**Palletizing robot for layers of 1 kg bags**

**Who and why**
We build packing lines for flour and sugar mills, and make our own equipment for them. Our customers stack 1 kg paper bags on pallets. They need a floor-standing robot with a gripper that moves a whole layer at once. We service it ourselves at the mill.

**Volume and cost**
- 60 a year
- Middle of the market: price matters, but a stopped line costs the customer more

**Load**
- Layer of 56 bags, 8 x 7, measuring 760 x 1190 x 64 mm and 56 kg
- Rated for layers up to 110 kg; widths from 700 to 800 mm
- Bags are porous, dusty paper; they must not tear or get greasy
- The layer stays held if power or air fails

**Work**
- 200 bags a minute, 16 hours a day
- Pallets 1200 x 800 x 144 mm on the floor, 17 layers high, with slip sheets
- Layer table 1.2 m high
- Table and pallets may stand at any angle round the robot, with centres up to 2.4 m from its middle
- Layers stay level and land within 5 mm

**Site**
- Base within 2.2 x 2.2 m, anchored to a floor that is up to 10 mm out of level
- At most 2600 kg with one layer
- Fine flour and sugar dust
- 400 V three-phase and 6 bar air; the control cabinet stands apart

**Interfaces**
- Tool face to ISO 9409-1-125-6-M10
- Grippers are exchanged on command, without hand tools

**Design reasoning**

**What the layer asks of the arm**

At 200 bags a minute a layer of 56 is due every 16.8 s. The stack ends at 144 + 17 x 64 = 1232 mm, so the layer's underside must travel from 144 mm to about 1300 mm, 2.4 m out, at any angle round the base.

A gantry over two pallets would need legs far outside the 2.2 m base. A mast with a sliding arm fits, but its guides would carry over 6 kN m in flour dust. I choose an arm with four driven axes: swivel, lower arm, upper arm and a turning flange. All its pivots can be sealed.

I put the shoulder 1370 mm above the floor and 175 mm forward, with links of 800 and 1700 mm and the flange axis 230 mm beyond the wrist. For the bottom layer at 2.4 m the lower arm leans about 63 degrees forward and the upper arm droops 41. With the layer at 1300 mm the angles are 24 and 11. Two equal links of 1250 mm would reach as far, but about 400 kg hangs on the elbow: 400 x 9.81 x 1.25 = 4.9 kN m before the lower arm's own weight. At 800 mm it is 3.1 kN m.

**Keeping weight off the elbow**

A motor and reducer at the elbow would put 68 kg there, or 530 N m more on axis 2. Instead both drives sit at the shoulder, one on each side. The near one turns a 400 mm crank, whose rod moves the upper arm's tail. Crank and lower arm each hang on one reducer. A 90 x 140 ball bearing ties them together, and its outer ring floats so that only the reducers locate them.

The rated layer, gripper and wrist make about 265 kg at the wrist: 265 x 9.81 x 1.7 = 4.4 kN m. The arm itself brings this to an estimated 4590 N m. A 35 N m motor through 192.75 to 1 at 80% gives 5400 N m; the reducer is rated at 4900. That margin decides the forearm's metal. In iron, with the same 11 mm walls, its shell would weigh about 25 kg more, centred near 1.1 m, and take 270 of the 310 N m left. So the forearm is A356, hardened to T6.

Axis 2 would hold about 4.1 kN m with the arm level. The motor could do that, but with little left for accelerating all day. Two spring cans help. With the arm level each pulls 10.3 kN on a 124 mm lever, together 2.6 kN m. That leaves under 2 kN m.

At 11,000 N m peak and 145 degrees between the arms, the drive rod sees 11,000 / (0.4 x sin 145) = 48 kN. Its eyes sit beside the lugs, 32.5 mm out, which makes 1.56 kN m on each pin. An M20 screw pulling 170 kN keeps the pin's spacer seated up to about 1.95 kN m. The rod is a 50 x 10 tube, butt-welded to its eyes.

**A flange that stays level without a motor**

The load hangs 230 mm ahead of the wrist, so about 600 N m tries to tip it. A fifth drive out there would add the very weight I am avoiding. Two more parallelograms carry the turret's level through a lever at the elbow to the wrist's horn. The turret post stands at 22 degrees, which keeps its linkage at least 22 degrees from dead centre at both ends of axis 2. The upper rod's worst force is 600 / 0.134 = 4.5 kN, with the arm fully up.

**Swivel, cables and base**

The axis 1 motor stands beside the axis and drives a hollow reducer through 19 and 85 teeth. Nine cables and an air hose pass up the middle and hang in a free loop in the pedestal, which takes the twist of +-180 degrees. The teeth have 0.3 mm of play between them; at 2.4 m that is 0.3 / 106 / 35.6 x 2400 = 0.2 mm. A fixed stop would cost part of the full circle, so a dog pushes a buffered slide along a short curved track, and the buffers meet at +-182.5 degrees.

The base is a 1920 mm square deck, 20 mm thick, on a tube frame. At 40 mm it would add 580 kg and break the mass limit. Eight levelling feet carry it, and the floor anchors are drilled through holes beside them.

**Holding porous bags**

Vacuum leaks through paper and draws in flour. A sliding floor needs room under the layer. I squeeze the layer between two side plates, lift it 30 mm, then swing hooks under its edges. Two 63 mm cylinders pull each plate with 3360 N. To keep the 56 kg layer, eight bags across, from sagging takes 549 x 0.76 / 8 / 0.05, about 1040 N, if the bags press over 50 mm of their height. At 110 kg it takes 2050 N, so the first lift has a factor of only 1.6.

The hooks' toes dip 22 mm as they swing, hence the lift. With 110 kg on the toes' tips each row needs 540 N x 46.5 mm = 25 N m; its actuator gives 27. A double rack keeps the plates centred. Piloted check valves shut the air in if supply fails, and double-solenoid valves stay put without power. Eight suction cups handle only the slip sheets.

**Making 60 a year**

Turret, lower arm, crank, elbow lever and elbow housing are sand castings in ductile iron. Patterns pay at this number, and cores give closed boxes with room for the cables. They ask for draft of 1 degree and 3 mm of stock on machined faces. Forearm and wrist housing are cast in A356. Pedestal and swivel base are cut, rolled and welded from S235; the faces where the two meet are ground after welding. Pins and pivot shafts are 42CrMo4. The gripper's beams are sawn 6061 bar, because every kilogram there costs 17 N m on axis 3. Servo motors with brakes, reducers, bearings, cylinders, rails, valves and the tool changer are bought.

**Building and servicing**

Deck and pedestal come first, then the swivel base, its reducer and the turret. Crank and lower arm go between the turret's cheeks as one, and the shoulder reducers enter from outside, followed by adapters and motors. Elbow, forearm, rods, wrist, balancers and gripper follow. Each shoulder motor comes off outward without opening the arm, which must be propped first, as the brake goes with the motor. Locking pins from the cheeks into lower arm and crank must take the props' place; their size has to be worked out. Only an arm that a dead motor keeps from the pins' holes must still be propped. A door in the pedestal reaches the cable loop and axis 1's drain. Before anyone works on the gripper, its layer must be set down or propped, the air supply shut off, and then the trapped air vented by hand. Jaws and hooks each have a lockable hand valve for this on the valve island, behind their check valves, which would otherwise keep 6 bar in the cylinders.

**Check against the brief**

- 110 kg: axis 2 holds it, at under 2 of its reducer's 4.9 kN m. Axis 3 isn't shown to: its 6% to spare rests on an estimate, so the 4590 N m have to be worked out from weighed parts. The gripper misses it for flour and sugar: its ribs leave 66 mm for the layer's height, and 110 kg would stand about 64 x 110 / 56 = 126 mm high. Such layers need a taller gripper. The first lift and the hooks, at 25 of 27 N m, are to be tested too, as acceleration adds to both. At 0.8 m/s2 the hooks' margin is gone, so each hook shaft needs a second actuator at its other end: 2 x 27 = 54 N m, for about 4 kg in all. Whether these, the taller gripper and the forearm's thicker hatch rims fit into axis 3's last 310 N m has to be worked out.
- 700 to 800 mm wide: met; the plates travel from 600 to 850 mm apart.
- Slip sheets: to be tested. The cups reach an 800 mm wide sheet only with the side plates closed in, so each sheet takes a trip of its own.
- Bags untorn: to be tested; the squeeze is 480 N on each outer bag. Grease: every drive has lip seals, but the gripper's greased guides and racks hang above the bags; to be tested.
- Held on loss of power or air: provided for by the valves; to be tested.
- 200 bags a minute: two half turns of axis 1 take 360 / 85 = 4.2 s, and the hooks' two swings 200 / 180 = 1.1 s, of the 16.8 s. Lifting, speeding up and fetching slip sheets come on top; to be tested, as is 16-hour running, once the motors' heating and the reducers' life are worked out for this cycle.
- Pallets and table at 2.4 m, all round: met, within the ranges of all axes: 63 of 90 degrees on axis 2, 41 of about 67 above the floor on axis 3; a full stack needs its centre at least 1.8 m out.
- Level, within 5 mm: to be tested. I estimate under 0.2 degrees of elastic tilt at set-down, about 4 mm over the layer's length, and twice that at the ends of axis 2; set-downs 1.8 to 2.4 m out need only about -20 to 63 degrees of it. The elbow lever's rear arm gives most of the tilt, and must be stiffened if the reducers' play, still to be added, brings the sum over 5 mm.
- Base: met, 1920 of 2200 mm; its anchors have to be sized for an emergency stop. Floor: met; over high spots of up to 10 mm the deck can be set up to 18 mm lower on its feet.
- Mass: about 2300 kg estimated, or 2360 of the 2600 allowed with one layer; to be weighed.
- Dust: the arm's pivots and drives are sealed, but the gripper's hook shafts run in open acetal blocks; service life to be tested. Such dust can also explode: the buyer has yet to name the zone, and motors, valves and sensors have to be chosen for it.
- Supplies: met, through one box on the swivel base.
- Tool face: met, with its pin hole reamed to 10 H7. To hold a pressed-in pin it would have to be 0.03 mm tighter and miss the standard, so the pin is pressed into the changer, and blind holes on both sides keep it in. Exchange: not met yet. The 250 kg changer, worked by its own valve, carries the 205 kg at the flange, but stands for parked grippers still have to be designed.
- Cost: not costed.

Two more trade-offs remain. The forearm's hatches are short and round-ended because each swing twists it, and by my estimate their edges are only just inside the casting's fatigue limit. At 3400 layers a day that is too little: the hatches need thicker rims, to be worked out and fatigue-tested, at some cost to axis 3's margin. The buffers take a slow overrun, not a run at full speed; the controller must prevent that. A safety-rated monitor in the cabinet, separate from the controller, reads the safety-rated encoders of axes 1 to 3 and brakes these axes ahead of their buffers; braking distances have to be worked out and may cost speed near the ends.

Open points, none of them in the model yet:
- Release waits for the locking pins, the gripper stands, the dust zone, the anchors' size, the sums on the motors' heating and the reducers' life, the hatch rims and the overrun monitor's braking distances.
- For 110 kg layers it also waits for the hooks' second actuators, the taller gripper and axis 3's new sum.

design.py (build123d, millimetres) builds the pieces and their assembly, and ends with product, the parts list, where each made piece names the folder of its shop programs. Its other words: bodies: what moves as one, the first standing still; joins: how the copies of a body hold; joints: a tree, each at 0 in the pose drawn; stops: copies that meet at the end of a range; loops: pins that close a linkage; couples: gears, screws, belts and cables; followers: pushed along until they touch; springs: their two ends; cables: drawn only; order: each copy with the way it comes from, and how far; show: about six seconds of the product at work; stands: false if it is held, hung or bolted down; mounted: what a wall, door or bench holds; yearly: how many are made in a year; spec: the ratings, loads, sizes and flows of such a product; drives: what moves each axis; tools: tool points with their payload. Part 1 of 5:

FILE: design.py
"""Four-axis palletizing robot on a pedestal, with a layer gripper for 56 bags of 1 kg."""

import math
from bisect import bisect
from contextlib import contextmanager
from functools import cache
from itertools import accumulate
from types import SimpleNamespace as Sizes

from build123d import *


# ---- Axes. The arm points along -y. Links are drawn side-on: X to the rear, Y up, Z along the pivots.
SHOULDER_Y, SHOULDER_Z = -175, 1370
LOWER_ARM, UPPER_ARM, WRIST_REACH = 800, 1700, 230
CRANK = 400  # crank and tail
POST, POST_ANGLE = 400, 22  # turret post and the elbow lever's rear arm
HORN, HORN_ANGLE = 300, 138  # wrist horn and the elbow lever's front arm
LEAN, DROOP, TWIST = 38, 8.5, 5
AXIS_2_RANGE, AXIS_3_RANGE = (-45, 90), (-120, 15.5)  # from upright, from level
OVERRUN = 1.5  # axis 2 going back and axis 3 going up meet their buffers this far beyond the range
GAUGE, GAUGE_DEPTH = 8, 10  # reamed holes that take a gauge pin when an axis is mastered
GAUGE_2, GAUGE_3, GAUGE_LEAN = (175, 80), (185, -60), -40  # in the cheeks, from the shoulder; they meet the links' at this lean and with the upper arm level

# ---- Threads (ISO 261), clearance holes (ISO 273) and socket heads (ISO 4762)
PITCH = {3: 0.5, 4: 0.7, 5: 0.8, 6: 1, 8: 1.25, 10: 1.5, 12: 1.75, 16: 2, 20: 2.5, 24: 3}
CLEAR = {3: 3.4, 4: 4.5, 5: 5.5, 6: 6.6, 8: 9, 10: 11, 12: 13.5, 16: 17.5, 20: 22, 24: 26}
HEAD = {3: 5.5, 4: 7, 5: 8.5, 6: 10, 8: 13, 10: 16, 12: 18, 16: 24, 20: 30}
KEY = {3: 2.5, 4: 3, 5: 4, 6: 5, 8: 6, 10: 8, 12: 10, 16: 14, 20: 17}
DOWEL, DOWEL_TIGHT, DOWEL_DEPTH = 10, 9.97, 12
DIAMOND = (8, 13)  # diagonals of the flats on a diamond pin, which clocks a piece that a pilot or a round dowel centres
TIGHT = 0.04  # off the seats of pressed-in bearings, N7
SPOT = 4  # a spot face is this much wider than what stands on it
PLAY = 0.04  # off spigots and pins
TOOLING = 6.6  # holes by which castings are screwed to the mill's fixture plate
LEAD = 1  # lead-in of milled seats
DRAFT = 1  # degrees
STOCK = 3  # on machined faces of castings
SKIM = 0.5  # ground off the joint faces of plates
CORD, CORD_GROOVE = 2.5, (3.4, 2)  # O-rings; width and depth of their grooves

# ---- Plinth and pedestal
DECK, DECK_T, DECK_Z = 1920, 20, 80
RAIL, RAIL_WALL, RAIL_AT, RAIL_INNER = 40, 4, 930, 370
FOOT_AT, FOOT_PAD, FOOT_TOP, FOOT_HEX = 875, 150, 135, (17, 12)
ANCHOR_R, ANCHOR_WAY = 59, 40  # drill and socket reach each floor anchor through the deck
PLATE, PLATE_T, PLATE_HOLE, PLATE_SCREWS = 1050, 25, 700, (300, 440)
COLUMN_D, COLUMN_H, SHELL_T = 780, 761, 10
COLUMN_WINDOW, DOOR, DOOR_EDGE = (40, 280, 580), (52, 360, 3), (3, 15)  # to the harness, on the far side: degrees, from, to; degrees, height, thickness
RING_R, RING_T, RING_HOLE = 415, 20 - SKIM, 720
LUG_R, LUG_W, LUG_BOLTS = 500, 150, (460, 36)
PLATE_Z = DECK_Z + DECK_T
RING_Z = PLATE_Z + PLATE_T + COLUMN_H

# ---- Swivel base: a weldment with a milled seat, as one casting is wider than the mill
FLOOR_T, FLOOR_HOLE, FLOOR_WAY = 25 - SKIM, 120, (-305, 0, 90)
DRUM_D, DRUM_H, DRUM_WINDOW = 800, 150, (24, 25, 95)  # window: degrees, from, to
SEAT_D, SEAT_T, SEAT_SCREW_R, SEAT_SCREWS, SEAT_SINK = 496, 47, 228, 12, (26, 17)
SEAT_BED = 1  # milled into the floor after welding
STRAP, STRAP_SCREWS = (20, 140, 8), (12, 86)  # degrees, height, thickness; degrees apart, height
BRACKET, BRACKET_ANGLE, BRACKET_Z = (90, 50, 40), 218, 1059
BOX_END, BOX_W, BOX_H, BOX_T, BOX_Z = 620, 260, 105, 5, 933
GRIP_LIP, TRUNK_R = 5, 20  # rubber grips with a hole for each lead, which their seats squeeze shut
TRUNK_LEADS = (7, 10, 7, 7, 11, 7, 11, 9, 7, 11)  # diameters, round a ring through axis 1
ARM_LEADS = {"motor": (8, -8, 9), "encoder": (8, 8, 7), "air": (-8, -8, 10), "bus": (-8, 8, 7)}  # place and diameter
LOOP_DEPTH = 520  # the harness hangs this far into the pedestal
ARM_BOW, FOREARM_WAVE = (320, 90), (200, 40)  # slack for shoulder and elbow lies inside the arms: along and across
WRIST_ASIDE = 50  # the leads cross the wrist pivot beside the upper rod
LAPS = {"air": 205, "bus": 193}  # radii of the loose turn round the tool changer
LID_T, LID_SKIRT, LID_SCREWS, LID_SCREW_DROP = 2, 30, (430, 580), 18
FOAM, FOAM_GAP = (12, 5), 3.5  # the strip under the lid, and the gap that it is squeezed to
EARTH_AT = (-575, -95)
BOARD, BOARD_T, BOARD_HOLES, BOARD_X, STANDOFF = (100, 140), 1.6, (88, 128), -480, 10
CELL_AT, CELL_SCREWS = (-6, 46), (10.4, 27.4)  # the cell's holder
HEADERS = {"24 V": (-34, 12), "Brakes": (-34, -54), "Cabinet": (34, -54), "Encoders": (-34, 46), "Zero switch": (38, 12)}  # pin 1 of each
POWER_INLET = Sizes(flange=(140, 44), hole=(109, 36), screws=(130, 32), y=-48)  # size 24B
SIGNAL_INLET = Sizes(flange=(93, 44), hole=(61, 36), screws=(83, 32), y=72)  # size 10B
INLET_Z, AIR_AT, SWITCH_SCREWS, SWITCH_WAY = 46, (24, 85), (50, 72), 12
# The stop of axis 1: a dog under the turret's rim pushes a slide to either end of its curved track, so that the buffers meet at +-182.5
STOP_R, STOP_TRAVEL, STOP_DOG = 315, 12.5, (40, 50)  # the travel is in degrees
STOP_TRACK, STOP_TRACK_Y, STOP_POCKET = (290, 100, 100), 307, (60.2, 46, 11)  # the pocket's width, depth and corners
STOP_HEAD, STOP_FOOT = (70, 70, 48), (60, 48, 5)  # the foot's width, height and half its angle
FLOOR_Z = RING_Z + RING_T
SEAT_Z = FLOOR_Z + FLOOR_T - SEAT_BED + SEAT_T

# ---- Bought drives, to catalogue sizes
MAIN_MOTOR = Sizes(frame=142, corner=93, body=255, cap=110, length=315, spigot=130, holes=82.5, m=10, flange=14,
                   shaft=24, shaft_l=50, rotor=76, sockets=(175, 285), seal=(30, 42, 7))
WRIST_MOTOR = Sizes(frame=130, corner=82, body=115, cap=104, length=148, spigot=110, holes=72.5, m=8, flange=12,
                    shaft=22, shaft_l=35, rotor=62, sockets=(62, 131), seal=(28, 40, 7))
KEY_W, KEY_PROUD, SPIGOT_H, PLUG_D, PLUG_IN = 8, 3, 3.5, 22, 8  # DIN 6885 key
SEAL_SEAT = 9  # depth in a motor's spigot; each drive comes with its lip seals, given as shaft, seat and width
ARM_GEAR = Sizes(flange=334, spigot=284, seat=52, back=77, end=83, carrier=224, length=100, pilot=100, ring=155, screws=16, m=12,
                 tie_r=92, tie=16, ties=(-18, 0, 18), dowel=0, dowel_hole=DOWEL_TIGHT, crank_r=60, pinion=40, face=150, motor=MAIN_MOTOR, ratio=192.75, seal=(229, 268, 8))
WRIST_GEAR = Sizes(flange=208, spigot=179, seat=30, back=46, end=51, carrier=144, length=62, pilot=60, ring=97, screws=12, m=8,
                   tie_r=58, tie=10, ties=(-15, 15), dowel=145, dowel_hole=DOWEL, crank_r=40, pinion=34, face=100, motor=WRIST_MOTOR, ratio=102.17, seal=(149, 163, 5))
SWIVEL_GEAR = Sizes(flange=440, spigot=374, flange_t=35, ring=205, screws=12, carrier=318, pilot=344, top=90, tie_r=145,
                    crank_r=105, sleeve=100, sleeve_top=96, sleeve_screw_r=60, o_ring=328, drain_r=52, ratio=35.61, seal=(328, 346, 6))
SWIVEL_SEAT, SWIVEL_REGISTER = SWIVEL_GEAR.spigot + 0.2, SWIVEL_GEAR.pilot + 0.2  # the gears' backlash takes up this play
PILOT_H = 4
MODULE, PINION_TEETH, GEAR_TEETH, GEAR_W, PINION_W, PINION_HUB, PINION_L = 2.5, 19, 85, 22, 24, 40, 46
BACKLASH = 0.15
MOTOR_1_ANGLE, MOTOR_1_R = 122, MODULE * (PINION_TEETH + GEAR_TEETH) / 2
TUBE_D, TUBE_BORE, TUBE_FLANGE, TUBE_L, TUBE_SCREW_R = 70, 60, (104, 8), 176, 43
TUBE_SEAT, TUBE_RINGS = TUBE_D + 0.3, (-167, -11)  # the carrier centres the tube, and an O-ring seals it there and in the turret
TURRET_TIES, TIE_SINK = [MOTOR_1_ANGLE + 20 * k for k in range(1, 18)], (26, 21)  # all round but for the pinion's place; the two beside it are sunk under the motor
TURRET_DOWEL = MOTOR_1_ANGLE + 170

# ---- Turret; heights from the underside of its floor
TURRET_Z, TURRET_FRONT, TURRET_REAR, TURRET_HALF = 1100, -348, 250, 252.5
TURRET_WALL, TURRET_FLOOR, FRONT_H, SILL_H = 22, 20, 150, 75
CHEEK_IN, CHEEK_R, POST_R, POST_FACE = 194, 168, 45, 197
LIFT_BOSS, LIFT_REAR = (34, 60), (222, 200, 150)  # for three swivel eyes M16 of 1.5 t each; the turret also stands on the high two on the mill
HUB_D, MOTOR_DECK, GEAR_ROOM, PINION_WAY, DECK_GREASE_R = 384, 25, (228, 3), 58, 85
WINDOW, WINDOW_Z, WINDOW_X = (280, 56), 86, 25
COVER, COVER_T, COVER_SCREWS, COVER_SEAT = (320, 92, 10), 2, (302, 74), -344
PAD, PAD_BACK, PAD_SCREWS, PAD_Y = (270, 18, 19), 6, 200, -335  # meets the lower arm at 90.5 degrees
TALL_BUFFER, CRANK_STOP = (40, 32), (115, 56)  # the crank's buffer stands on a boss: its x and diameter
REAR_STOP = Sizes(along=275, behind=131, t=40, root=(42, 90), tip=(72, 113, 28), buffer=89, screws=(20, 70))  # holds the lower arm's rear buffer
SIDE_WAY, SIDE_WAY_Z, SIDE_LEADS = 56, 58, ((-12, 0, 11), (12, 0, 7))  # a motor's plugs pass through the way; place and diameter of its two leads
VANE, VANE_ANGLE = (482, 36), BRACKET_ANGLE + 4.6  # passes over the zero switch
RIM_R, RIM_T, RIM_HOLE, RIM_SCREWS = 440, 15, 396, [(x, y) for x in (-222, 222) for y in (-290, -130, 130)]
SIDE_IN, SIDE_OUT, SIDE_Y, SIDE_L, SIDE_H, SIDE_WALL, SIDE_BOSSES = 255, 340, -45, 540, 98, 6, (-150, 150)
SIDE_SINK = (14, 9)
MARK, MARK_X, MARK_SCREWS = (70, 120, 50), 390, 70
HUB_FACE = 190  # output faces of the shoulder reducers
CHEEK_FACE = HUB_FACE + ARM_GEAR.seat
MOTOR_FACE = HUB_FACE + ARM_GEAR.face
ADAPTER_FLANGE, ADAPTER_CUP, ADAPTER_ROOM, ADAPTER_WAY, GREASE_R = 18, 282, ((240, 27), (214, 42)), 56, 95
WRIST_ADAPTER = Sizes(flange=12, cup=170, room=((156, 19), (132, 30)), way=46, grease_r=72, play=0.12)
CASE_RING, CASE_GAP = 14, 0.1  # the O-ring in the end of a reducer's spigot is this much smaller than it; the gap that it seals

# ---- Rod ends: a sealed double-row taper roller bearing on a hollow pin
SMALL_END = Sizes(d=30, outer=62, width=38, eye=80, eye_w=46, neck=60, neck_w=46, tube=32, head=(40, 4), socket=18, m=12, screw=70, clip=(65, 2))
LARGE_END = Sizes(d=45, outer=85, width=51, eye=110, eye_w=60, neck=85, neck_w=64, tube=50, head=(56, 12), socket=20, m=20, screw=100, clip=(88.5, 3))
# The large pin's screw pulls 170 kN: its spacer stays seated up to 1950 N m, and the drive rod gives 1560 at peak torque.
END_GAP, END_LIP, TUBE_IN, TUBE_WALL, VENT = 4, 3, 12, 4, 3.5
DRIVE_WALL, WELD_BEVEL, TUBE_PLAY = 10, 8, 0.4  # the drive rod is butt-welded to its eyes, and the toes of both welds are ground
EYE_SPIGOT = LARGE_END.tube - 2 * DRIVE_WALL - TUBE_PLAY
COLLAR = (48, 40)  # on the upper rod, at the elbow
SPACER_T = END_GAP + END_LIP
DRIVE_FACE, LEVER_FRONT_FACE = 80, -27
LEVER_REAR_FACE = -POST_FACE + SMALL_END.eye_w + 2 * END_GAP

# ---- Lower arm and crank
ARM_HUB_R, ARM_HALF, ARM_WALL, ARM_NECK = 115, 140, 14, (62, -85)
HEAD_FROM, HEAD_TO, HEAD_SIDES, HEAD_R = 515, 650, (72, -90), 14
TAIL_STOP = (62, 104)  # the buffer that the tail meets with the arms 146 degrees apart: down the head's slope, and across
EAR_IN, EAR_OUT, EAR_FACE, EAR_R = 136, 188, 183, 70
TIE_FACE, TIE_BEARING = 143, (90, 140, 24)  # ball bearing 6018-2RS
TIE_FLOAT = (0.02, 1)  # its outer ring floats in the arm, so that only the reducers locate arm and crank: play round it and behind it
ARM_WAY, ARM_PLUG = (10, 64), (585, 40)
CRANK_HUB, CRANK_WEB, CRANK_BOSS_R = 146, (148, 188), 55
STUD_AT, STUD_FLANGE, STUD_D, STUD_PILOT, STUD_SCREW_R = 680, (100, 16), 56, (40, 8), 38

# ---- Elbow, upper arm and wrist pivots: sealed taper roller bearings JK0S060 and JK0S040
ELBOW = Sizes(d=60, outer=95, width=26, way=85, face=122, cap=75, flange=(112, 14), screw_r=46, m=8, seat=EAR_FACE, shim=75)
WRIST = Sizes(d=40, outer=68, width=21, way=58, face=68, cap=52, flange=(86, 10), screw_r=35, m=6, seat=147, shim=50)
SHAFT_PLAY, SHAFT_EDGE = 0.04, 0.45
SHIM_T = 1  # DIN 988, chosen at assembly from 0.8 to 1.2: at the wrist it sets the preload, at the elbow it fills the fork
SHAFT_SHORT = 3  # a pivot shaft ends this far inside the cap's seat
LEVER_HALF, LEVER_HUB_R, LEVER_BOSS_R, LEVER_WEB, SLEEVE_D = 60, 68, 42, (-62, -34), 70
LEVER_WAISTS = ((291, -8, 150), (262, 80, 150))  # centre (radius, angle) and radius of the web's two hollows
SLEEVE_COLLAR, SLEEVE_LEAD = (ELBOW.way - 0.5, 6), 1.5
PAIR_W = 2 * ELBOW.width  # a back-to-back pair in each cheek of the elbow housing keeps the cheek square to the shaft
SLOT_HALF, SLOT_FRONT, HOUSING_WALL = 65, -272, 14
TAIL, TAIL_R = (DRIVE_FACE - STOCK, 129), 58
JOINT_X, JOINT_T, JOINT, JOINT_MID = -505, 25, (232, 134), 10  # the forearm's flange
JOINT_SCREWS = [(JOINT_MID + y, z) for y in (-50, -22, 22, 50) for z in (-102, 102)]
JOINT_DOWELS = [(JOINT_MID, z) for z in (-102, 102)]
BUFFER, BUFFER_AT = (44, 16), (-150, 95)
# rows: x, from and to across, from and to along the pull, fullness, parting
HOUSING_ROWS = [(-490, -92, 92, -49, 69, 7, 0), (-440, -94, 94, -52, 70, 7, 0), (-390, -108, 108, -58, 72, 7, 0), (-330, -126, 126, -64, 73, 7, 0),
                (-240, -129, 129, -69, 72, 7, 0), (-90, -129, 129, -71, 71, 7, 0), (71, -129, 129, -71, 71, 7, 0)]
FOREARM_ROWS = [(-1749, -49, 49, -72, 72, 7, 0), (-1640, -48, 46, -72, 72, 7, 0), (-1520, -46, 43, -70, 70, 6, 0), (-1180, -42, 51, -75, 75, 6, 0),
                (-800, -43, 60, -82, 82, 6, 0), (-640, -46, 67, -87, 87, 6, 0), (-520, -47, 68, -88, 88, 6, 0)]
FOREARM_WALL, NOSE_WAY, NOSE_TOP, JOINT_SPOT = 11, (-1590, 46), 45.5, (89, 4)
JOINT_WASHER = (13, 24, 2.5)
CLIP, CLIP_AT = (14, 56, 2), (-650, 8, 85)  # on the near side, for the user's lines
HATCHES, HATCH_HOLE, HATCH, HATCH_SCREWS = ((-850, 8, -78), (-1280, 3, -70)), (60, 40), (90, 60, 25), 74  # short and round-ended, as the forearm is twisted at every swing; far side

# ---- Wrist; heights from its pivot
WRIST_HALF, WRIST_IN, WRIST_BOSS, WRIST_FRONT, WRIST_BOSS_IN = 151, 125, 52, -274, 74
WRIST_BOTTOM, WRIST_DECK, WRIST_SEAT, WRIST_RING_R, WRIST_NOSE = -148, -74, -118, 134, (172, -102)
WRIST_RECESS, WINDOW_TOP, ROOF = 212, 96, (-250, -186, 128)
ROOF_PAD = (24, 35, 75)  # under the horn's slot, it feeds the far ear as the casting freezes: depth, half widths of face and foot
WRIST_SHOULDER, HORN_HALF, HORN_R, HORN_FACE = (146, 196), 74, 44, 68
HORN_SLOT, HORN_SPOTS, HORN_WASHER = (27, 25), (60, 41), (CLEAR[12], 54, 8)
HORN_BOSS = (50, 112)  # radius, and how far it stands out on the far side
HOLDER_AT, SPARE_AT, SIDE_THREAD = (-362, -30), (-340, 100), (-140, -88)  # the hose holder's place, and two more for the user's lines
FLANGE_D, FLANGE_T, FLANGE_PCD, FLANGE_RECESS = 160, 30, 125, (80, 8)  # ISO 9409-1-125-6-M10
CHANGER_D, CHANGER_H = 150, 31
OUTPUT_4 = WRIST_SEAT - WRIST_ADAPTER.flange - WRIST_GEAR.back

# ---- Balancers; heights from the can's underside
PIVOT_RISE, CAN_D, CAN_WALL, CAN_L, CAN_END_D = 126, 260, 5, 440, 270
CAN_LIP, CAN_BOTTOM_T, CAN_LID_T, CAN_SCREWS, CAN_ACCESS = 8, 20, 28, 8, 36
CAN_PLAY = 1.2  # both ends go into the tube as it is bought
HANGER_RISE, HANGER_L, HANGER_FOOT, HANGER_SCREWS = 46, 164, 20, 132
BUSH, WIPER = (36, 30), (45, 7)  # outside diameter and length
DISC_D, DISC_T, SPRING_STEP, DISC_VENTS = 248.5, 16, 10, (45, 10)
BAND, BAND_GROOVE = (246.7, 249.7, 9.5), 9.7  # the disc's guide ring
OUTER_SPRING = Sizes(outer=230, wire=20, coils=5, free=440, seat=0)
INNER_SPRING = Sizes(outer=164, wire=14, coils=7, free=417, seat=SPRING_STEP)
DISC_TOP = CAN_L - CAN_LID_T - 5  # with the arm upright
BALANCER_SHORTEST = STUD_AT - PIVOT_RISE
BALANCER_DRAWN = math.sqrt(STUD_AT ** 2 + PIVOT_RISE ** 2 - 2 * STUD_AT * PIVOT_RISE * math.cos(math.radians(LEAN))) - BALANCER_SHORTEST
PISTON_L = BALANCER_SHORTEST - HANGER_RISE - CAN_L + DISC_TOP - DISC_T - (SMALL_END.neck - TUBE_IN)
SPRING_L = DISC_TOP - DISC_T - BALANCER_DRAWN - CAN_BOTTOM_T

# ---- Gripper; heights from the tool changer's underside, y along the side plates
BAG, BAGS, LAYER_Z = (95, 170, 64), (8, 7), -212
HEAD_PLATE, HEAD_SCREWS_Y, HEAD_BORE = (370, 240, 20), 95, 50
BEAM, BEAM_X = (60, 1120, 30), 155
CROSS, CROSS_Y, CROSS_SCREWS = (900, 60, 35), 520, 17
GUIDE, GUIDE_X, GUIDE_HOLES, GUIDE_SINK = (240, 20, 17.5), 328, (-90, -30, 30, 90), (9.5, 8.5)  # size 20 rail
CARRIAGE, CARRIAGE_HOLES = (92, 44, 30), (50, 32)  # its long carriage
JAW_X, JAW_L, JAW_T, JAW_BOTTOM, JAW_SCREWS = BAG[0] * BAGS[0] / 2, 1200, 5, -208, [y for y in range(-480, 481, 160) if y]
JAW_BEAM = (70, JAW_L, 20)
JAW_TRAVEL = (-80, 45)  # grips layers from 620 to 820 wide
# Two cylinders pull each side plate in with 3360 N at 6 bar: about three times what keeps eight bags in a row from sagging out.
RAM = Sizes(bore=63, body=75, length=246, drop=50, feet=50, foot_t=5, rod=20, thread=32, ports=105, piston=20)  # ISO 15552
RAM_Y = {"near": 260, "far": 170}
LUG, LUG_SCREWS = (20, 70, 35), 46
RACK_Y, RACK_TAIL, RACK_PITCH_D, RACK_CASE, RACK_SCREWS, BRIDGE = 28, -90, 40, (80, 96, 40), 56, (370, 60, 25)  # keeps the layer centred
RIB_X, RIB_L, RIB_T, RIB_FLANGE, RIB_Y = (-186, 0, 186), (310, 600), 3, 30, (CROSS_Y - 15, CROSS_Y + 15)
HOOK_X, HOOK_Z, HOOK_SHAFT, HOOK_HUB, HOOK_T, HOOK_TOE, HOOK_SWING = 403, -165, 16, 32, 10, 48, 100  # open, the toes lie 4 above the side plates' edge
HOOK_BORE, DIMPLE = 16.1, (6.1, 4)
BLOCK, BLOCK_Y, BLOCK_SCREWS = (30, 24, 48), (-255, 255, 570), 34
# A piston of 63 on a pinion of 32 turns each row of hooks with 27 N m; 110 kg on the tips of the toes ask 25.
TURNER, TURNER_Y, TURNER_BARREL, TURNER_HUB, TURNER_SCREW_AT = (70, 54, 75), -588, (70, 95), 49, 42
CUP_Y, CUP_X, CUP_SHELF, CUP_STROKE, CUP_BRACKET, CUP_SCREWS = (-425, -115, 115, 425), 440, -122, 60, (60, 86, 36, 3), (36, -143)
FEELER_BRACKET, FEELER_SCREWS, FEELER_AT, FEELER_SHELF = (150, 62, 42, 3), (-45, 45), (430, 58), -143  # two sensors see whether a slip sheet hangs on the cups
VALVE_Y, TERMINAL_Y, SENSOR_AT = 330, -450, (400, 0, CROSS[2])
SENSOR_HEAD, SENSOR_RISE, SENSOR_AIM = (60, 30, 34), 74, (210, 25)  # it looks in and down, between beams and ribs, at the layer's top 410 away
VALVES = {"ejector": 10, "jaws": 38, "hooks": 66, "cups": 94, "vacuum": 122}
PORT_BLOCK, PORT_Y = (50, 34), -85  # on each half of the tool changer
LOCK_VALVE, LOCK_SCREWS = (50, 40, 28), 34  # on the robot's half
LOCK_Y = PORT_Y - (PORT_BLOCK[1] + LOCK_VALVE[1]) / 2
BEAM_Z = -HEAD_PLATE[2] - BEAM[2]
CROSS_Z = BEAM_Z - CROSS[2]
RAM_Z = BEAM_Z - RAM.drop
JAW_TOP = CROSS_Z - CARRIAGE[2]
JAW_MID = JAW_X - JAW_BEAM[0] / 2
HOOK_Y = [BAG[1] * (k - 3) for k in range(BAGS[1])]
HOOK_SHAFT_Y = (TURNER_Y - 15, BLOCK_Y[-1] + 15)


# ======================================================================== features that many pieces share

UP, DOWN = (Align.CENTER, Align.CENTER, Align.MIN), (Align.CENTER, Align.CENTER, Align.MAX)
SLOPE = math.tan(math.radians(DRAFT))


def polar(r, angle):
    return r * math.cos(math.radians(angle)), r * math.sin(math.radians(angle))


def facing(origin, normal, x=None):
    """The place on a face with that outward normal."""
    return Plane(origin, x_dir=x or ((0, 1, 0) if abs(Vector(normal).X) > 0.9 else (1, 0, 0)), z_dir=normal).location


def ring(r, count, z=0, start=0):
    return [Pos(*polar(r, start + 360 * k / count), z) for k in range(count)]


def grid(dx, dy, z=0):
    return [Pos(i * dx / 2, j * dy / 2, z) for i in (-1, 1) for j in (-1, 1)]


def bore(d, depth):
    Cylinder(d / 2, depth, align=DOWN, mode=Mode.SUBTRACT)


def spot(d, height=12):
    """A machined flat: all that stands above it goes."""
    Cylinder(d / 2, height, align=UP, mode=Mode.SUBTRACT)


def seat(d, depth):
    """A fitting bore with its lead-in."""
    bore(d, depth)
    Cone(d / 2 - LEAD, d / 2 + LEAD, 2 * LEAD, align=DOWN, mode=Mode.SUBTRACT)


def tapped(m, depth):
    """A blind thread, drilled three pitches deeper."""
    bore(m, depth)
    bore(m - PITCH[m], depth + 3 * PITCH[m])


def pin_socket(end, through=0):
    """Takes a rod end's pin and its screw."""
    seat(end.d, end.socket + 1)
    if through:
        bore(end.m, through)
    else:
        tapped(end.m, end.socket + 20)


def turned(*corners, edge=0.5, mode=Mode.ADD):
    """Revolves (radius, z) corners, given anticlockwise, about Z; outer corners are chamfered."""
    points = []
    for before, here, after in zip([corners[-1], *corners], corners, [*corners[1:], corners[0]]):
        come, go = (Vector(here) - Vector(before)).normalized(), (Vector(after) - Vector(here)).normalized()
        sharp = edge and here[0] > 0 and come.cross(go).Z > 0.9
        points += [Vector(here) - come * edge, Vector(here) + go * edge] if sharp else [Vector(here)]
    with BuildSketch(Plane.XZ) as half:
        Polygon(*points, align=None)
    revolve(half.sketch, Axis.Z, mode=mode)


def sleeve(inner, outer, z0, z1, edge=0.5, mode=Mode.ADD):
    turned((inner / 2, z0), (outer / 2, z0), (outer / 2, z1), (inner / 2, z1), edge=edge, mode=mode)


def outline(*circles):
    """The face that a belt round these (x, y, radius) encloses, anticlockwise; a negative radius is an inside bend."""
    runs = []
    for (ax, ay, ar), (bx, by, br) in zip(circles, [*circles[1:], circles[0]]):
        way = math.atan2(by - ay, bx - ax) - math.asin((br - ar) / math.hypot(bx - ax, by - ay))
        out = Vector(math.sin(way), -math.cos(way))
        runs.append((Vector(ax, ay) + out * ar, Vector(bx, by) + out * br))
    edges = []
    for (a, b), (c, _) in zip(runs, [*runs[1:], runs[0]]):
        edges.append(Edge.make_line(a, b))
        if (c - b).length > 1e-6:
            edges.append(Edge.make_tangent_arc(b, b - a, c))
    return Face(Wire(edges))


def slab(face, z0, z1, edge):
    """A side view with rounded edges; its two flanks have draft from the parting at Y = 0."""
    with BuildPart() as part:
        extrude(Pos(0, 0, z0 - 0.3) * face, z1 - z0 + 0.6, dir=(0, 0, 1))
        fillet([e for f in part.faces().filter_by(Plane.XY) for e in f.edges()], edge)
        with BuildSketch(Plane.YZ):
            far = 600
            Polygon((0, z0), (far, z0 + far * SLOPE), (far, z1 - far * SLOPE), (0, z1), (-far, z1 - far * SLOPE), (-far, z0 + far * SLOPE), align=None)
        extrude(amount=2000, both=True, mode=Mode.INTERSECT)
    return part.part


def lens(face, up, down, edge=0, at=Plane.XY):
    """A face raised both ways from the parting, with draft."""
    with BuildPart() as part:
        for amount in (up, -down):
            if amount:
                extrude(face, amount, taper=DRAFT)
        if edge:
            ends = part.faces().filter_by(Plane.XY)
            fillet([e for f in ends if abs(f.center().Z) > 1e-3 for e in f.edges()], edge)
    return part.part.moved(at.location)


def oblong(x0, x1, y0, y1, r):
    return outline((x0 + r, y0 + r, r), (x1 - r, y0 + r, r), (x1 - r, y1 - r, r), (x0 + r, y1 - r, r))


def recess(cover, at):
    """The flat that is milled for a cover."""
    wide, high, r = cover
    return oblong(-wide / 2 - 1, wide / 2 + 1, -high / 2 - 1, high / 2 + 1, r + 1).moved(at)


def plug_core(at, d, depth, high=15):
    """The core of a round recess, with its print."""
    return Solid.make_cone(d / 2 - SLOPE * depth, d / 2, depth, Plane(at).offset(-depth)) + Solid.make_cone(d / 2, d / 2 - 3 * SLOPE * high, high, Plane(at))


def tooling(points, axis=(0, 0, 1)):
    with Locations([facing(at, axis) for at in points]):
        Cylinder(TOOLING / 2, 600, mode=Mode.SUBTRACT)


def allowance(t):
    """Length in the flat of a square bend with an inner radius of one thickness."""
    return math.pi / 2 * 1.38 * t


def folded(flat, t, *bends, wider=0):
    """Sheet from its flat; each bend (start, end) is the middle of a square fold that lifts what lies to its right."""
    with BuildPart() as part:
        base, half = flat, allowance(t) / 2
        for start, end in bends:
            along = (Vector(end) - Vector(start)).normalized()
            out, length = Vector(along.Y, -along.X), (Vector(end) - Vector(start)).length
            root = Vector(start) - out * half
            beyond = lambda gap: Face(Wire.make_polygon([root + out * a + along * b for a, b in ((gap, -wider), (3000, -wider), (3000, length + wider), (gap, length + wider))]))
            hinge = Axis(root + Vector(0, 0, 2 * t), -along)
            for leaf in (flat & beyond(2 * half)).faces():
                add(Solid.extrude(leaf.translate(out * -2 * half), (0, 0, t)).rotate(hinge, 90))
            add(Solid.revolve(Face(Wire.make_polygon([root, root + along * length, root + along * length + Vector(0, 0, t), root + Vector(0, 0, t)])), 90, hinge))
            base = base - beyond(0)
        extrude(base, t, dir=(0, 0, 1))
    return part.part


def involute_outline(teeth):
    """A 20 degree spur gear with a tooth on +X."""
    pitch = MODULE * teeth / 2
    base, tip, root = pitch * math.cos(math.radians(20)), pitch + MODULE, pitch - 1.25 * MODULE
    unrolled = lambda r: math.degrees(math.tan(math.acos(base / r)) - math.acos(base / r))
    half = lambda r: 90 / teeth - math.degrees(BACKLASH / 2 / pitch) + unrolled(pitch) - unrolled(max(r, base))
    low, edges = max(root, base), []
    for k in range(teeth):
        at = lambda r, side: Vector(polar(r, 360 * k / teeth + side * half(r)))
        for side in (-1, 1):
            edges.append(Edge.make_three_point_arc(at(low, side), at((low + tip) / 2, side), at(tip, side)))
            if root < low:
                edges.append(Edge.make_line(at(root, side), at(low, side)))
        edges.append(Edge.make_three_point_arc(at(tip, -1), at(tip, 0), at(tip, 1)))
        edges.append(Edge.make_three_point_arc(at(root, 1), Vector(polar(root, 360 * (k + 0.5) / teeth)), Vector(polar(root, 360 * (k + 1) / teeth - half(root)))))
    return Face(Wire(edges))


def section(x, y0, y1, z0, z1, n, mid, slope):
    """The outline of a lofted link at x. n: 2 is an ellipse, 7 nearly square. Both halves lean in from mid by the draft."""
    y, half, edges, spans = (y0 + y1) / 2, (y1 - y0) / 2, [], 16
    for high in (z1 - mid, z0 - mid):
        lean = min(slope * abs(high), 0.6 * half)
        turns = [k * math.pi / 400 for k in range(401)]
        rise = [abs(math.sin(t)) ** (2 / n) if 0 < k < 400 else 0 for k, t in enumerate(turns)]
        fine = [Vector(x, y + (half - lean * r) * math.copysign(abs(math.cos(t)) ** (2 / n), math.cos(t)), mid + high * r) for t, r in zip(turns, rise)]
        run = [0, *accumulate((b - a).length for a, b in zip(fine, fine[1:]))]
        spots = [(bisect(run, s := run[-1] * k / spans) - 1, s) for k in range(1, spans)]
        points = [fine[0], *(fine[i] + (fine[i + 1] - fine[i]) * ((s - run[i]) / (run[i + 1] - run[i])) for i, s in spots), fine[-1]]
        ways = [Vector(0, -lean, way * high).normalized() * (run[-1] / spans) for way in (1, -1)]
        edges.append(Edge.make_spline(points, ways, parameters=list(range(spans + 1)), scale=False))
    return Wire(edges)


def barrel(row, depth, about):
    """Rows that close an end as a barrel about "y" or "z"."""
    x, y0, y1, z0, z1, n, mid = row
    y, out = (y0 + y1) / 2, []
    for f in (0.12, 0.2, 0.3, 0.4, 0.5, 0.6, 0.7, 0.8, 0.87, 0.93, 0.97, 0.99, 1):
        fy, fz = (1, f) if about == "y" else (f, 1 - (1 - f) ** 4 * 0.5)
        out.append((x + depth * (1 - math.sqrt(1 - f * f)), y + (y0 - y) * fy, y + (y1 - y) * fy, mid + (z0 - mid) * fz, mid + (z1 - mid) * fz, n, mid))
    return out


def evenly(rows, count=40):
    """Rows at even steps, on curves that pass through the given ones and never overshoot them."""
    steps = [math.hypot(b[0] - a[0], max(abs(v - u) for u, v in zip(a[1:5], b[1:5]))) for a, b in zip(rows, rows[1:])]
    rates = [[(v - u) / h for u, v in zip(a, b)] for a, b, h in zip(rows, rows[1:], steps)]
    slopes = [rates[0], *([2 * p * q / (p + q) if p * q > 0 else 0 for p, q in zip(a, b)] for a, b in zip(rates, rates[1:])), rates[-1]]
    out = []
    for i in range(count):
        s, k = i * sum(steps) / (count - 1), 0
        while k < len(steps) - 1 and s > steps[k]:
            s, k = s - steps[k], k + 1
        t, h = s / steps[k], steps[k]
        out.append([(1 + 2 * t) * (1 - t) ** 2 * a + t * (1 - t) ** 2 * h * p + t * t * (3 - 2 * t) * b + t * t * (t - 1) * h * q
                    for a, b, p, q in zip(rows[k], rows[k + 1], slopes[k], slopes[k + 1])])
    return out


def lofted(rows, count=20, at=Plane.XY):
    """A smooth solid along X through rows."""
    return Solid.make_loft([at * section(*row, 3 * SLOPE) for row in evenly(rows, count)])


def inset(row, wall, x=None):
    return (row[0] if x is None else x, row[1] + wall, row[2] - wall, row[3] + wall, row[4] - wall, *row[5:])


ON_EDGE = Plane((0, 0, 0), x_dir=(1, 0, 0), z_dir=(0, 1, 0))  # the parting of links that are pulled along Y
POST_XY, HORN_XY = polar(POST, POST_ANGLE), polar(HORN, HORN_ANGLE)


def ties(gear):
    """Where a reducer's carrier is bolted through: three groups between the crankshafts."""
    return [polar(gear.tie_r, 60 + 120 * k + angle) for k in range(3) for angle in gear.ties]


def carrier_dowel(gear):
    return Pos(*polar(gear.tie_r, gear.dowel))


# ======================================================================== plinth, pedestal and swivel base

FEET = [Pos(i * FOOT_AT, j * FOOT_AT) * Rot(0, 0, math.degrees(math.atan2(-j, -i))) for i in (-1, 0, 1) for j in (-1, 0, 1) if i or j]
ANCHORS = [Pos(*polar(ANCHOR_R, angle)) for angle in (-45, 45)]
PLATE_HOLES = [(i * a, j * b) for a, b in (PLATE_SCREWS, PLATE_SCREWS[::-1]) for i in (-1, 1) for j in (-1, 1)]
LUG_HOLES = [Rot(0, 0, 45 + 90 * k) * Pos(LUG_BOLTS[0], side * LUG_BOLTS[1]) for k in range(4) for side in (-1, 1)]
LUG_DOWELS = ring(LUG_BOLTS[0], 2, start=45)
SEAT_HOLES = ring(SEAT_SCREW_R, SEAT_SCREWS, start=15)
SEAT_DOWELS = ring(SEAT_SCREW_R + 6, 2, start=90)
LONG_RAIL, SHORT_RAIL = 2 * RAIL_AT + RAIL, 2 * RAIL_AT - RAIL


def make_deck():
    """It is tapped for the feet, whose studs are turned from above and locked by a nut."""
    with BuildPart() as deck:
        with BuildSketch():
            RectangleRounded(DECK, DECK, 30)
            with Locations(FEET), Locations(ANCHORS):
                Circle(ANCHOR_WAY / 2, mode=Mode.SUBTRACT)
        extrude(amount=DECK_T)
        with Locations(Pos(0, 0, DECK_T)):
            with Locations(FEET):
                bore(24, DECK_T)
            with Locations(PLATE_HOLES):
                bore(16, DECK_T)
    return deck.part


def rail(length):
    with BuildPart() as tube:
        with BuildSketch():
            RectangleRounded(RAIL, RAIL, RAIL_WALL + 2)
            RectangleRounded(RAIL - 2 * RAIL_WALL, RAIL - 2 * RAIL_WALL, 2, mode=Mode.SUBTRACT)
        extrude(amount=length / 2, both=True)
        with Locations(facing((0, -RAIL / 2, 0), (0, -1, 0))):
            bore(7, RAIL_WALL + 1)  # vent
    return tube.part


def make_long_rail():
    return rail(LONG_RAIL)


def make_short_rail():
    return rail(SHORT_RAIL)


def make_foot_plate():
    with BuildPart() as plate:
        with BuildSketch():
            RectangleRounded(PLATE, PLATE, 20)
            Circle(PLATE_HOLE / 2, mode=Mode.SUBTRACT)
        extrude(amount=PLATE_T)
        with Locations(Pos(0, 0, PLATE_T)), Locations(PLATE_HOLES):
            bore(CLEAR[16], PLATE_T)
    return plate.part


DOOR_AT = Pos(0, 0, (sum(COLUMN_WINDOW[1:]) - DOOR[1]) / 2) * Rot(0, 0, 180 + DOOR[0] / 2)
DOOR_HOLES = [Rot(0, 0, -angle) * facing((COLUMN_D / 2 + DOOR[2], 0, z), (1, 0, 0))
              for angle in (DOOR_EDGE[0], DOOR[0] - DOOR_EDGE[0]) for z in (DOOR_EDGE[1], DOOR[1] / 2, DOOR[1] - DOOR_EDGE[1])]


def shell_window(d, angle, low, high):
    """Opens a rolled shell toward -X."""
    with BuildSketch(Plane.XY.offset(low)) as wedge:
        Polygon((0, 0), polar(d, 180 - angle / 2), polar(d, 180 + angle / 2), align=None)
    extrude(wedge.sketch, high - low, mode=Mode.SUBTRACT)


def make_column():
    with BuildPart() as column:
        sleeve(COLUMN_D - 2 * SHELL_T, COLUMN_D, 0, COLUMN_H, edge=0)
        shell_window(COLUMN_D, *COLUMN_WINDOW)
        with Locations(DOOR_AT), Locations(DOOR_HOLES):
            bore(6, DOOR[2] + SHELL_T + 1)
    return column.part


def rolled_plate(d, angle, high, t):
    """Lies on a shell of diameter d, from +X clockwise."""
    with BuildSketch(Plane.XZ.rotated((0, 0, -angle))) as edge:
        with Locations((d / 2, 0)):
            Rectangle(t, high, align=Align.MIN)
    revolve(edge.sketch, Axis.Z, angle)


def make_column_door():
    """Behind it the harness is threaded and inspected, and axis 1 is drained."""
    with BuildPart() as door:
        rolled_plate(COLUMN_D, *DOOR)
        with Locations(DOOR_HOLES):
            bore(CLEAR[6], DOOR[2] + 1)
    return door.part


def lugged_outline():
    with BuildSketch() as plan:
        Circle(RING_R)
        for angle in (45, 135):
            RectangleRounded(2 * LUG_R, LUG_W, 35, rotation=angle)
        fillet([v for v in plan.vertices() if abs(math.hypot(v.X, v.Y) - RING_R) < 0.1 and abs(v.Y) > LUG_W], 30)
    return plan.sketch


def make_top_ring():
    with BuildPart() as top:
        extrude(lugged_outline(), RING_T)
        with Locations(Pos(0, 0, RING_T)):
            bore(RING_HOLE, RING_T)
            with Locations(LUG_HOLES):
                bore(CLEAR[20], RING_T)
            with Locations(LUG_DOWELS):
                bore(DOWEL_TIGHT, RING_T)
    return top.part


def make_base_floor():
    with BuildPart() as floor:
        extrude(lugged_outline(), FLOOR_T)
        with Locations(Pos(0, 0, FLOOR_T)):
            bore(SEAT_D + SPOT, SEAT_BED)
            bore(FLOOR_HOLE, FLOOR_T)  # the harness comes up here
            with Locations(FLOOR_WAY[:2]):
                bore(FLOOR_WAY[2], FLOOR_T)  # and goes down here
            with Locations(LUG_HOLES):
                bore(20, FLOOR_T)
            with Locations(LUG_DOWELS):
                bore(DOWEL, FLOOR_T)
            with Locations(SEAT_HOLES):
                bore(16, FLOOR_T)
            with Locations(SEAT_DOWELS):
                bore(DOWEL_TIGHT, FLOOR_T)
    return floor.part


DRUM_HOLE = Rot(0, 0, BRACKET_ANGLE + 6) * facing((DRUM_D / 2, 0, BRACKET_Z), (1, 0, 0))
STRAP_AT = Rot(0, 0, STRAP[0] / 2)
STRAP_HOLES = [Rot(0, 0, (side * STRAP_SCREWS[0] - STRAP[0]) / 2) * facing((DRUM_D / 2 + STRAP[2], 0, STRAP_SCREWS[1]), (1, 0, 0)) for side in (-1, 1)]


def make_drum():
    with BuildPart() as drum:
        sleeve(DRUM_D - 2 * SHELL_T, DRUM_D, 0, DRUM_H, edge=0)
        shell_window(DRUM_D, *DRUM_WINDOW)  # into the connector box
        with Locations(Pos(0, 0, -FLOOR_Z - FLOOR_T) * DRUM_HOLE):
            bore(SWITCH_WAY, SHELL_T + 1)  # for the zero switch's lead
        with Locations(STRAP_AT), Locations(STRAP_HOLES):
            bore(10, STRAP[2] + SHELL_T + 1)
    return drum.part


def make_seam_strap():
    """Covers the drum's seam and carries the fixed zero mark of axis 1."""
    with BuildPart() as strap:
        rolled_plate(DRUM_D, *STRAP)
        with Locations(STRAP_HOLES):
            bore(CLEAR[10], STRAP[2] + 1)
    return strap.part


def make_switch_bracket():
    with BuildPart() as bracket:
        Box(*BRACKET, align=(Align.MIN, Align.CENTER, Align.CENTER))
        with Locations([facing((x, BRACKET[1] / 2, 0), (0, 1, 0)) for x in SWITCH_SCREWS]):
            tapped(5, 12)
    return bracket.part


STOP_BUFFERS = [Pos(0, -STOP_R) * Rot(0, 0, -side * STOP_FOOT[2]) * facing((0, STOP_R, STOP_POCKET[1] / 2), (side, 0, 0)) for side in (-1, 1)]


def stop_arc(wide, half, more=0):
    """A piece of the stop's circle about axis 1: `half` degrees to each side, and `more` millimetres beyond."""
    apex = -more / math.sin(math.radians(half))
    with BuildSketch() as arc:
        Circle(STOP_R + wide / 2)
        Circle(STOP_R - wide / 2, mode=Mode.SUBTRACT)
        Polygon((0, apex), *(Vector(0, apex) + polar(2 * STOP_R, 90 + side * half) for side in (-1, 1)), align=None, mode=Mode.INTERSECT)
    return arc.face()


def stop_pocket(wide=STOP_POCKET[0]):
    arc = stop_arc(wide, STOP_FOOT[2] + STOP_TRAVEL, BUFFER[1])
    return Pos(0, -STOP_TRACK_Y, STOP_TRACK[2]) * arc.fillet_2d(STOP_POCKET[2], arc.vertices())


def stop_foot():
    return Pos(0, -STOP_R) * stop_arc(STOP_FOOT[0], STOP_FOOT[2])


def make_stop_track():
    with BuildPart() as track:
        Box(*STOP_TRACK, align=UP)
        extrude(stop_pocket(), STOP_POCKET[1], dir=(0, 0, -1), mode=Mode.SUBTRACT)
    return track.part


def make_stop_slide():
    """It lies greased in its track, under the turret's rim."""
    with BuildPart() as block:
        extrude(stop_foot(), STOP_FOOT[1], dir=(0, 0, 1))
        with Locations((0, 0, STOP_FOOT[1])):
            Box(*STOP_HEAD, align=UP)
        with Locations(STOP_BUFFERS):
            tapped(8, 16)
    return block.part


def make_stop_dog():
    with BuildPart() as dog:
        Cylinder(STOP_DOG[0] / 2, STOP_DOG[1], align=DOWN)
    return dog.part


def make_reducer_seat():
    with BuildPart() as part:
        Cylinder(SEAT_D / 2, SEAT_T, align=DOWN)
        seat(SWIVEL_SEAT, SEAT_T)
        with Locations(ring(SWIVEL_GEAR.ring, SWIVEL_GEAR.screws)):
            tapped(16, 28)
        with Locations(SEAT_HOLES):
            bore(CLEAR[16], SEAT_T)
            bore(*SEAT_SINK)
        with Locations(SEAT_DOWELS):
            bore(DOWEL, SEAT_T)
    return part.part


def box_flat():
    """Floor, two sides and the connector wall; the floor's edge follows the drum. The walls meet edge to edge, and are welded there."""
    half, end, fold = BOX_W / 2 - 2 * BOX_T, -BOX_END + 2 * BOX_T, allowance(BOX_T)
    near, wall, ear = -math.sqrt((DRUM_D / 2) ** 2 - half ** 2), BOX_H - FOAM_GAP - 2 * BOX_T, BOX_T - 0.5
    with BuildSketch() as flat:
        with Locations(((near - fold + end) / 2, 0)):
            Rectangle(near + fold - end, 2 * half)
        with Locations(((near + end) / 2, 0)):
            Rectangle(near - end, 2 * (half + fold))
        with Locations([((near + end - ear) / 2, side * (half + fold + wall / 2)) for side in (-1, 1)]):
            Rectangle(near - end + ear, wall)
        with Locations((end - fold - wall / 2, 0)):
            Rectangle(wall, 2 * (half + ear))
        Circle(DRUM_D / 2, mode=Mode.SUBTRACT)
        across = end - fold - (INLET_Z - 2 * BOX_T)
        for inlet in (POWER_INLET, SIGNAL_INLET):
            with Locations((across, inlet.y)):
                RectangleRounded(*inlet.hole[::-1], 3, mode=Mode.SUBTRACT)
    middle = half + fold / 2
    return flat.sketch, [((end, -middle), (near, -middle)), ((near, middle), (end, middle)), ((end - fold / 2, half), (end - fold / 2, -half))]


INLETS = [(inlet, facing((-BOX_END, inlet.y, INLET_Z), (-1, 0, 0))) for inlet in (POWER_INLET, SIGNAL_INLET)]
AIR_INLET = facing((-BOX_END, *AIR_AT), (-1, 0, 0))
BOARD_POSTS = [Pos(BOARD_X, 0, BOX_T) * at for at in grid(*BOARD_HOLES)]

LID_HOLES = [facing((-x, side * BOX_W / 2, BOX_H - LID_SCREW_DROP), (0, side, 0)) for x in LID_SCREWS for side in (-1, 1)]


def make_connector_box():
    flat, bends = box_flat()
    with BuildPart() as box:
        add(folded(flat, BOX_T, *bends, wider=BOX_T))
        for inlet, at in INLETS:
            with Locations(at), Locations(grid(*inlet.screws)):
                bore(4, BOX_T)
        with Locations(AIR_INLET):
            bore(CLEAR[16], BOX_T)
        with Locations(BOARD_POSTS):
            bore(3, BOX_T)
        with Locations((*EARTH_AT, BOX_T)):
            bore(CLEAR[6], BOX_T)  # the earth stud; the paint is masked round it
        with Locations(LID_HOLES):
            bore(5, BOX_T)
    return box.part


def lid_flat():
    half, fold = BOX_W / 2 - LID_T, allowance(LID_T)
    near, skirt = -math.sqrt((DRUM_D / 2 + 1) ** 2 - half ** 2), fold + LID_SKIRT - 2 * LID_T
    with BuildSketch() as flat:
        with Locations(((near - BOX_END) / 2, 0)):
            RectangleRounded(near + BOX_END, 2 * (half + skirt), 4)
        Circle(DRUM_D / 2 + 1, mode=Mode.SUBTRACT)
        with Locations([(-x, side * (half + fold + LID_SCREW_DROP - LID_T)) for x in LID_SCREWS for side in (-1, 1)]):
            Circle(CLEAR[5] / 2, mode=Mode.SUBTRACT)
    middle = half + fold / 2
    return flat.sketch, [((-BOX_END, -middle), (near, -middle)), ((near, middle), (-BOX_END, middle))]


def make_box_lid():
    flat, bends = lid_flat()
    with BuildPart() as lid:
        add(folded(flat, LID_T, *bends))
    return lid.part


def make_board():
    """The brakes' clamps and the encoders' backup cell."""
    with BuildPart() as board:
        with BuildSketch():
            Rectangle(*BOARD)
            with Locations(*grid(*BOARD_HOLES), *(Pos(CELL_AT[0] + x, CELL_AT[1]) for x in CELL_SCREWS)):
                Circle(1.6, mode=Mode.SUBTRACT)
        extrude(amount=BOARD_T)
    return board.part


# ======================================================================== turret and its drives

SHOULDER_H = SHOULDER_Z - TURRET_Z
POST_AT = (SHOULDER_Y + POST_XY[0], SHOULDER_H + POST_XY[1])
CARRIER_TOP = SEAT_Z + SWIVEL_GEAR.top - TURRET_Z
MOTOR_1 = Rot(0, 0, MOTOR_1_ANGLE) * Pos(MOTOR_1_R, 0, MOTOR_DECK)
CHEEKS = [facing((side * CHEEK_FACE, SHOULDER_Y, SHOULDER_H), (side, 0, 0), (0, 0, 1)) for side in (-1, 1)]
COVER_AT = facing((WINDOW_X, COVER_SEAT, WINDOW_Z), (0, -1, 0))
DECK_SPOT, MOTOR_SPOT = 2 * SWIVEL_GEAR.tie_r + 48, 2 * MAIN_MOTOR.corner + 12
TURRET_HUB = facing((0, 0, CARRIER_TOP - PILOT_H), (0, 0, -1))
TURRET_POST = facing((-POST_FACE, *POST_AT), (1, 0, 0))
LIFT_HOLES = [Pos(side * (CHEEK_IN + LIFT_BOSS[0] / 2 + 2), SHOULDER_Y, POST_AT[1] + POST_R) for side in (-1, 1)] + [Pos(LIFT_REAR)]
FLOOR_TOOLING = [(x, y, 0) for x in (-165, 165) for y in (-285, -160, 195)]
CHEEK_TOOLING = [(0, y, z) for y, z in ((-290, 45), (-210, 45), (-120, 45), (100, 45), (190, 45), (20, 150))]
TUBE_HOLES = ring(TUBE_SCREW_R, 4, start=MOTOR_1_ANGLE + 45)
DECK_GREASE = ring(DECK_GREASE_R, 2, MOTOR_DECK, start=MOTOR_1_ANGLE + 90)
TIE_HOLES = [Pos(*polar(SWIVEL_GEAR.tie_r, angle)) for angle in TURRET_TIES]
SUNK_TIES, TIE_DOWEL = [TIE_HOLES[0], TIE_HOLES[-1]], Pos(*polar(SWIVEL_GEAR.tie_r, TURRET_DOWEL))
CHEEK_WAYS = [facing((side * CHEEK_FACE, SIDE_Y, SIDE_WAY_Z), (side, 0, 0)) for side in (-1, 1)]
CHEEK_GAUGES = [facing((side * TURRET_HALF, SHOULDER_Y + y, SHOULDER_H + z), (side, 0, 0)) for side, (y, z) in ((-1, GAUGE_2), (1, GAUGE_3))]
CRANK_LOWEST = polar(CRANK, -AXIS_3_RANGE[1] - OVERRUN)
CRANK_BUFFER = Pos(CRANK_STOP[0], SHOULDER_Y + CRANK_LOWEST[0], SHOULDER_H + CRANK_LOWEST[1] - CRANK_BOSS_R - TALL_BUFFER[1])
ARM_AT_STOP = Pos(0, SHOULDER_Y, SHOULDER_H) * Plane.YZ.location * Rot(0, 0, 90 + AXIS_2_RANGE[0] - OVERRUN)
REAR_STOP_AT = ARM_AT_STOP * facing((REAR_STOP.along, -REAR_STOP.behind, -POST_FACE), (1, 0, 0), (0, 0, 1))
REAR_STOP_ROOT, *REAR_STOP_HOLES = [facing((0, y, REAR_STOP.t / 2), (-1, 0, 0)) for y in (REAR_STOP.root[1] / 2, *REAR_STOP.screws)]
REAR_STOP_SEAT, REAR_STOP_SPOT = REAR_STOP_AT * REAR_STOP_ROOT * Rot(180, 0, 0), math.ceil(math.hypot(REAR_STOP.root[1], REAR_STOP.t)) + SPOT
REAR_STOP_SCREWS = [REAR_STOP_AT * at * Pos(0, 0, CHEEK_FACE - POST_FACE) for at in REAR_STOP_HOLES]
REAR_BUFFER = facing((REAR_STOP.buffer, 0, REAR_STOP.t / 2), (0, -1, 0))


def case_holes(gear, z=0):
    return ring(gear.ring, gear.screws, z, start=180 / gear.screws)


def motor_holes(motor, z=0):
    return ring(motor.holes, 4, z, start=45)


@cache
def turret_skin():
    """A tub whose two side walls rise into the cheeks; the far one goes on to the post."""
    nose = [(TURRET_FRONT, 0, 0), (TURRET_REAR, 0, 0)]
    hub = (SHOULDER_Y, SHOULDER_H, CHEEK_R)
    near = outline(*nose, (TURRET_REAR - 43, SILL_H + 20, 40), (110, FRONT_H + 70, -70), hub)
    far = outline(*nose, (*POST_AT, POST_R), (40, SHOULDER_H + 240, -130), hub)
    with BuildPart() as skin:
        for face, side in ((near, 1), (far, -1)):
            with BuildPart() as cheek:
                extrude(Plane.YZ.offset(side * CHEEK_IN) * face, TURRET_HALF + 2 - CHEEK_IN, dir=(side, 0, 0))
                fillet([e for e in cheek.faces().sort_by(Axis((0, 0, 0), (side, 0, 0)))[-1].edges() if e.center().Z > 1], 10)
        front = [(TURRET_FRONT + FRONT_H * SLOPE, FRONT_H), (TURRET_FRONT, 0)]
        with BuildSketch(Plane.YZ):
            Polygon((TURRET_REAR, 0), (TURRET_REAR - SILL_H * SLOPE, SILL_H), (SHOULDER_Y, SILL_H), (SHOULDER_Y, FRONT_H), *front, align=None)
        extrude(amount=CHEEK_IN + 10, both=True)
        with BuildSketch(Plane.XZ):
            tall = 500
            Polygon((-TURRET_HALF, 0), (TURRET_HALF, 0), (TURRET_HALF - tall * SLOPE, tall), (tall * SLOPE - TURRET_HALF, tall), align=None)
        extrude(amount=tall, both=True, mode=Mode.INTERSECT)
        thick, wide = LIFT_BOSS
        for at in LIFT_HOLES:
            add(lens(oblong(-thick / 2, thick / 2, -wide / 2, wide / 2, 8), 50, 0, 3, Plane(at).offset(-50)))
        hub_h = PILOT_H + STOCK - CARRIER_TOP
        Cone(HUB_D / 2, HUB_D / 2 + 2, hub_h, align=DOWN)
    return skin.part


@cache
def turret_core():
    """The tub's room, the cheeks' bores and the front window."""
    with BuildPart() as core:
        with BuildSketch(Plane.XY.offset(TURRET_FLOOR)):
            add(oblong(-CHEEK_IN - 0.5, CHEEK_IN + 0.5, TURRET_FRONT + TURRET_WALL + 2, TURRET_REAR - TURRET_WALL, 12))
        top = POST_AT[1] + POST_R + 20
        extrude(amount=top - TURRET_FLOOR)
        fillet(core.edges().group_by(Axis.Z)[0], 8)
        with BuildSketch(Plane.YZ):
            front, rear = TURRET_FRONT + FRONT_H * SLOPE + 0.1, TURRET_REAR - SILL_H * SLOPE - 0.1
            Polygon((0, SILL_H), (rear, SILL_H), (rear, top), (front, top), (front, FRONT_H), (0, FRONT_H), align=None)
        extrude(amount=CHEEK_IN + 0.5, both=True)
        with Locations(Pos(0, 0, TURRET_FLOOR)):
            pad = MOTOR_DECK + STOCK - TURRET_FLOOR
            Cylinder((DECK_SPOT - SPOT) / 2, pad, align=UP, mode=Mode.SUBTRACT)
            with Locations(polar(MOTOR_1_R, MOTOR_1_ANGLE)):
                Cylinder((MOTOR_SPOT - SPOT) / 2, pad, align=UP, mode=Mode.SUBTRACT)
        with Locations(CRANK_BUFFER):
            Cylinder(CRANK_STOP[1] / 2, CRANK_BUFFER.position.Z, align=DOWN, mode=Mode.SUBTRACT)
        with Locations(facing((0, SHOULDER_Y, SHOULDER_H), (1, 0, 0))):
            Cylinder(ARM_GEAR.spigot / 2 - 4, 2 * TURRET_HALF)
        with BuildSketch(Plane(COVER_AT).offset(5)):
            RectangleRounded(*WINDOW, 15)
        extrude(amount=-40)
        extrude(recess(COVER, COVER_AT), 30)
    return core.part


def gear_room_core():
    return plug_core(TURRET_HUB * Pos(0, 0, STOCK), GEAR_ROOM[0] + 2, PILOT_H + STOCK - CARRIER_TOP + GEAR_ROOM[1])


def make_turret():
    with BuildPart() as turret:
        add(turret_skin())
        add([turret_core(), gear_room_core()], mode=Mode.SUBTRACT)
        with Locations(LIFT_HOLES):
            tapped(16, 28)
        with Locations(CRANK_BUFFER):
            tapped(8, 16)
        tooling(CHEEK_TOOLING, (1, 0, 0))
        with Locations(Pos(0, 0, TURRET_FLOOR)), Locations(FLOOR_TOOLING):
            bore(TOOLING, TURRET_FLOOR)
        with Locations(TURRET_HUB):
            spot(HUB_D + 10)
            seat(SWIVEL_REGISTER, PILOT_H)
        with Locations(Pos(0, 0, CARRIER_TOP) * TIE_DOWEL):
            spot(DOWEL, DOWEL_DEPTH)
        with Locations([facing((x, y, 0), (0, 0, -1)) for x, y in RIM_SCREWS]):
            tapped(12, 24)
        deck = MOTOR_DECK - CARRIER_TOP
        with Locations(Pos(0, 0, MOTOR_DECK)):
            spot(DECK_SPOT)
            seat(TUBE_SEAT, deck)
            with Locations(TIE_HOLES):
                bore(CLEAR[16], deck)
            with Locations(SUNK_TIES):
                bore(*TIE_SINK)
            with Locations(TUBE_HOLES):
                tapped(6, 12)
        with Locations(DECK_GREASE):
            bore(10, MOTOR_DECK - GEAR_ROOM[1] + 1)  # fill and vent of axis 1
        with Locations(MOTOR_1):
            spot(MOTOR_SPOT)
            seat(MAIN_MOTOR.spigot, SPIGOT_H + 0.5)
            bore(PINION_WAY, deck)
            with Locations(motor_holes(MAIN_MOTOR)):
                tapped(MAIN_MOTOR.m, 14)
        with Locations(CHEEKS):
            spot(2 * CHEEK_R + SPOT)
            seat(ARM_GEAR.spigot, CHEEK_FACE - CHEEK_IN + 1)
            with Locations(case_holes(ARM_GEAR)):
                tapped(ARM_GEAR.m, 26)
        with Locations(CHEEK_WAYS):
            Cylinder(SIDE_WAY / 2, 2 * (CHEEK_FACE - CHEEK_IN + 1), mode=Mode.SUBTRACT)
        with Locations(CHEEK_GAUGES):
            bore(GAUGE, TURRET_HALF - CHEEK_IN + 1)
        with Locations(REAR_STOP_SEAT):
            spot(REAR_STOP_SPOT)
        with Locations(REAR_STOP_SCREWS):
            spot(HEAD[16] + SPOT)
            bore(CLEAR[16], CHEEK_FACE - POST_FACE)
        with Locations(TURRET_POST):
            spot(2 * POST_R + SPOT)
            pin_socket(SMALL_END, through=TURRET_HALF - POST_FACE)
        with Locations(COVER_AT), Locations(grid(*COVER_SCREWS)):
            tapped(5, 10)
        with Locations([(side * PAD_SCREWS / 2, PAD_Y, FRONT_H) for side in (-1, 1)]):
            tapped(6, 12)
    return turret.part
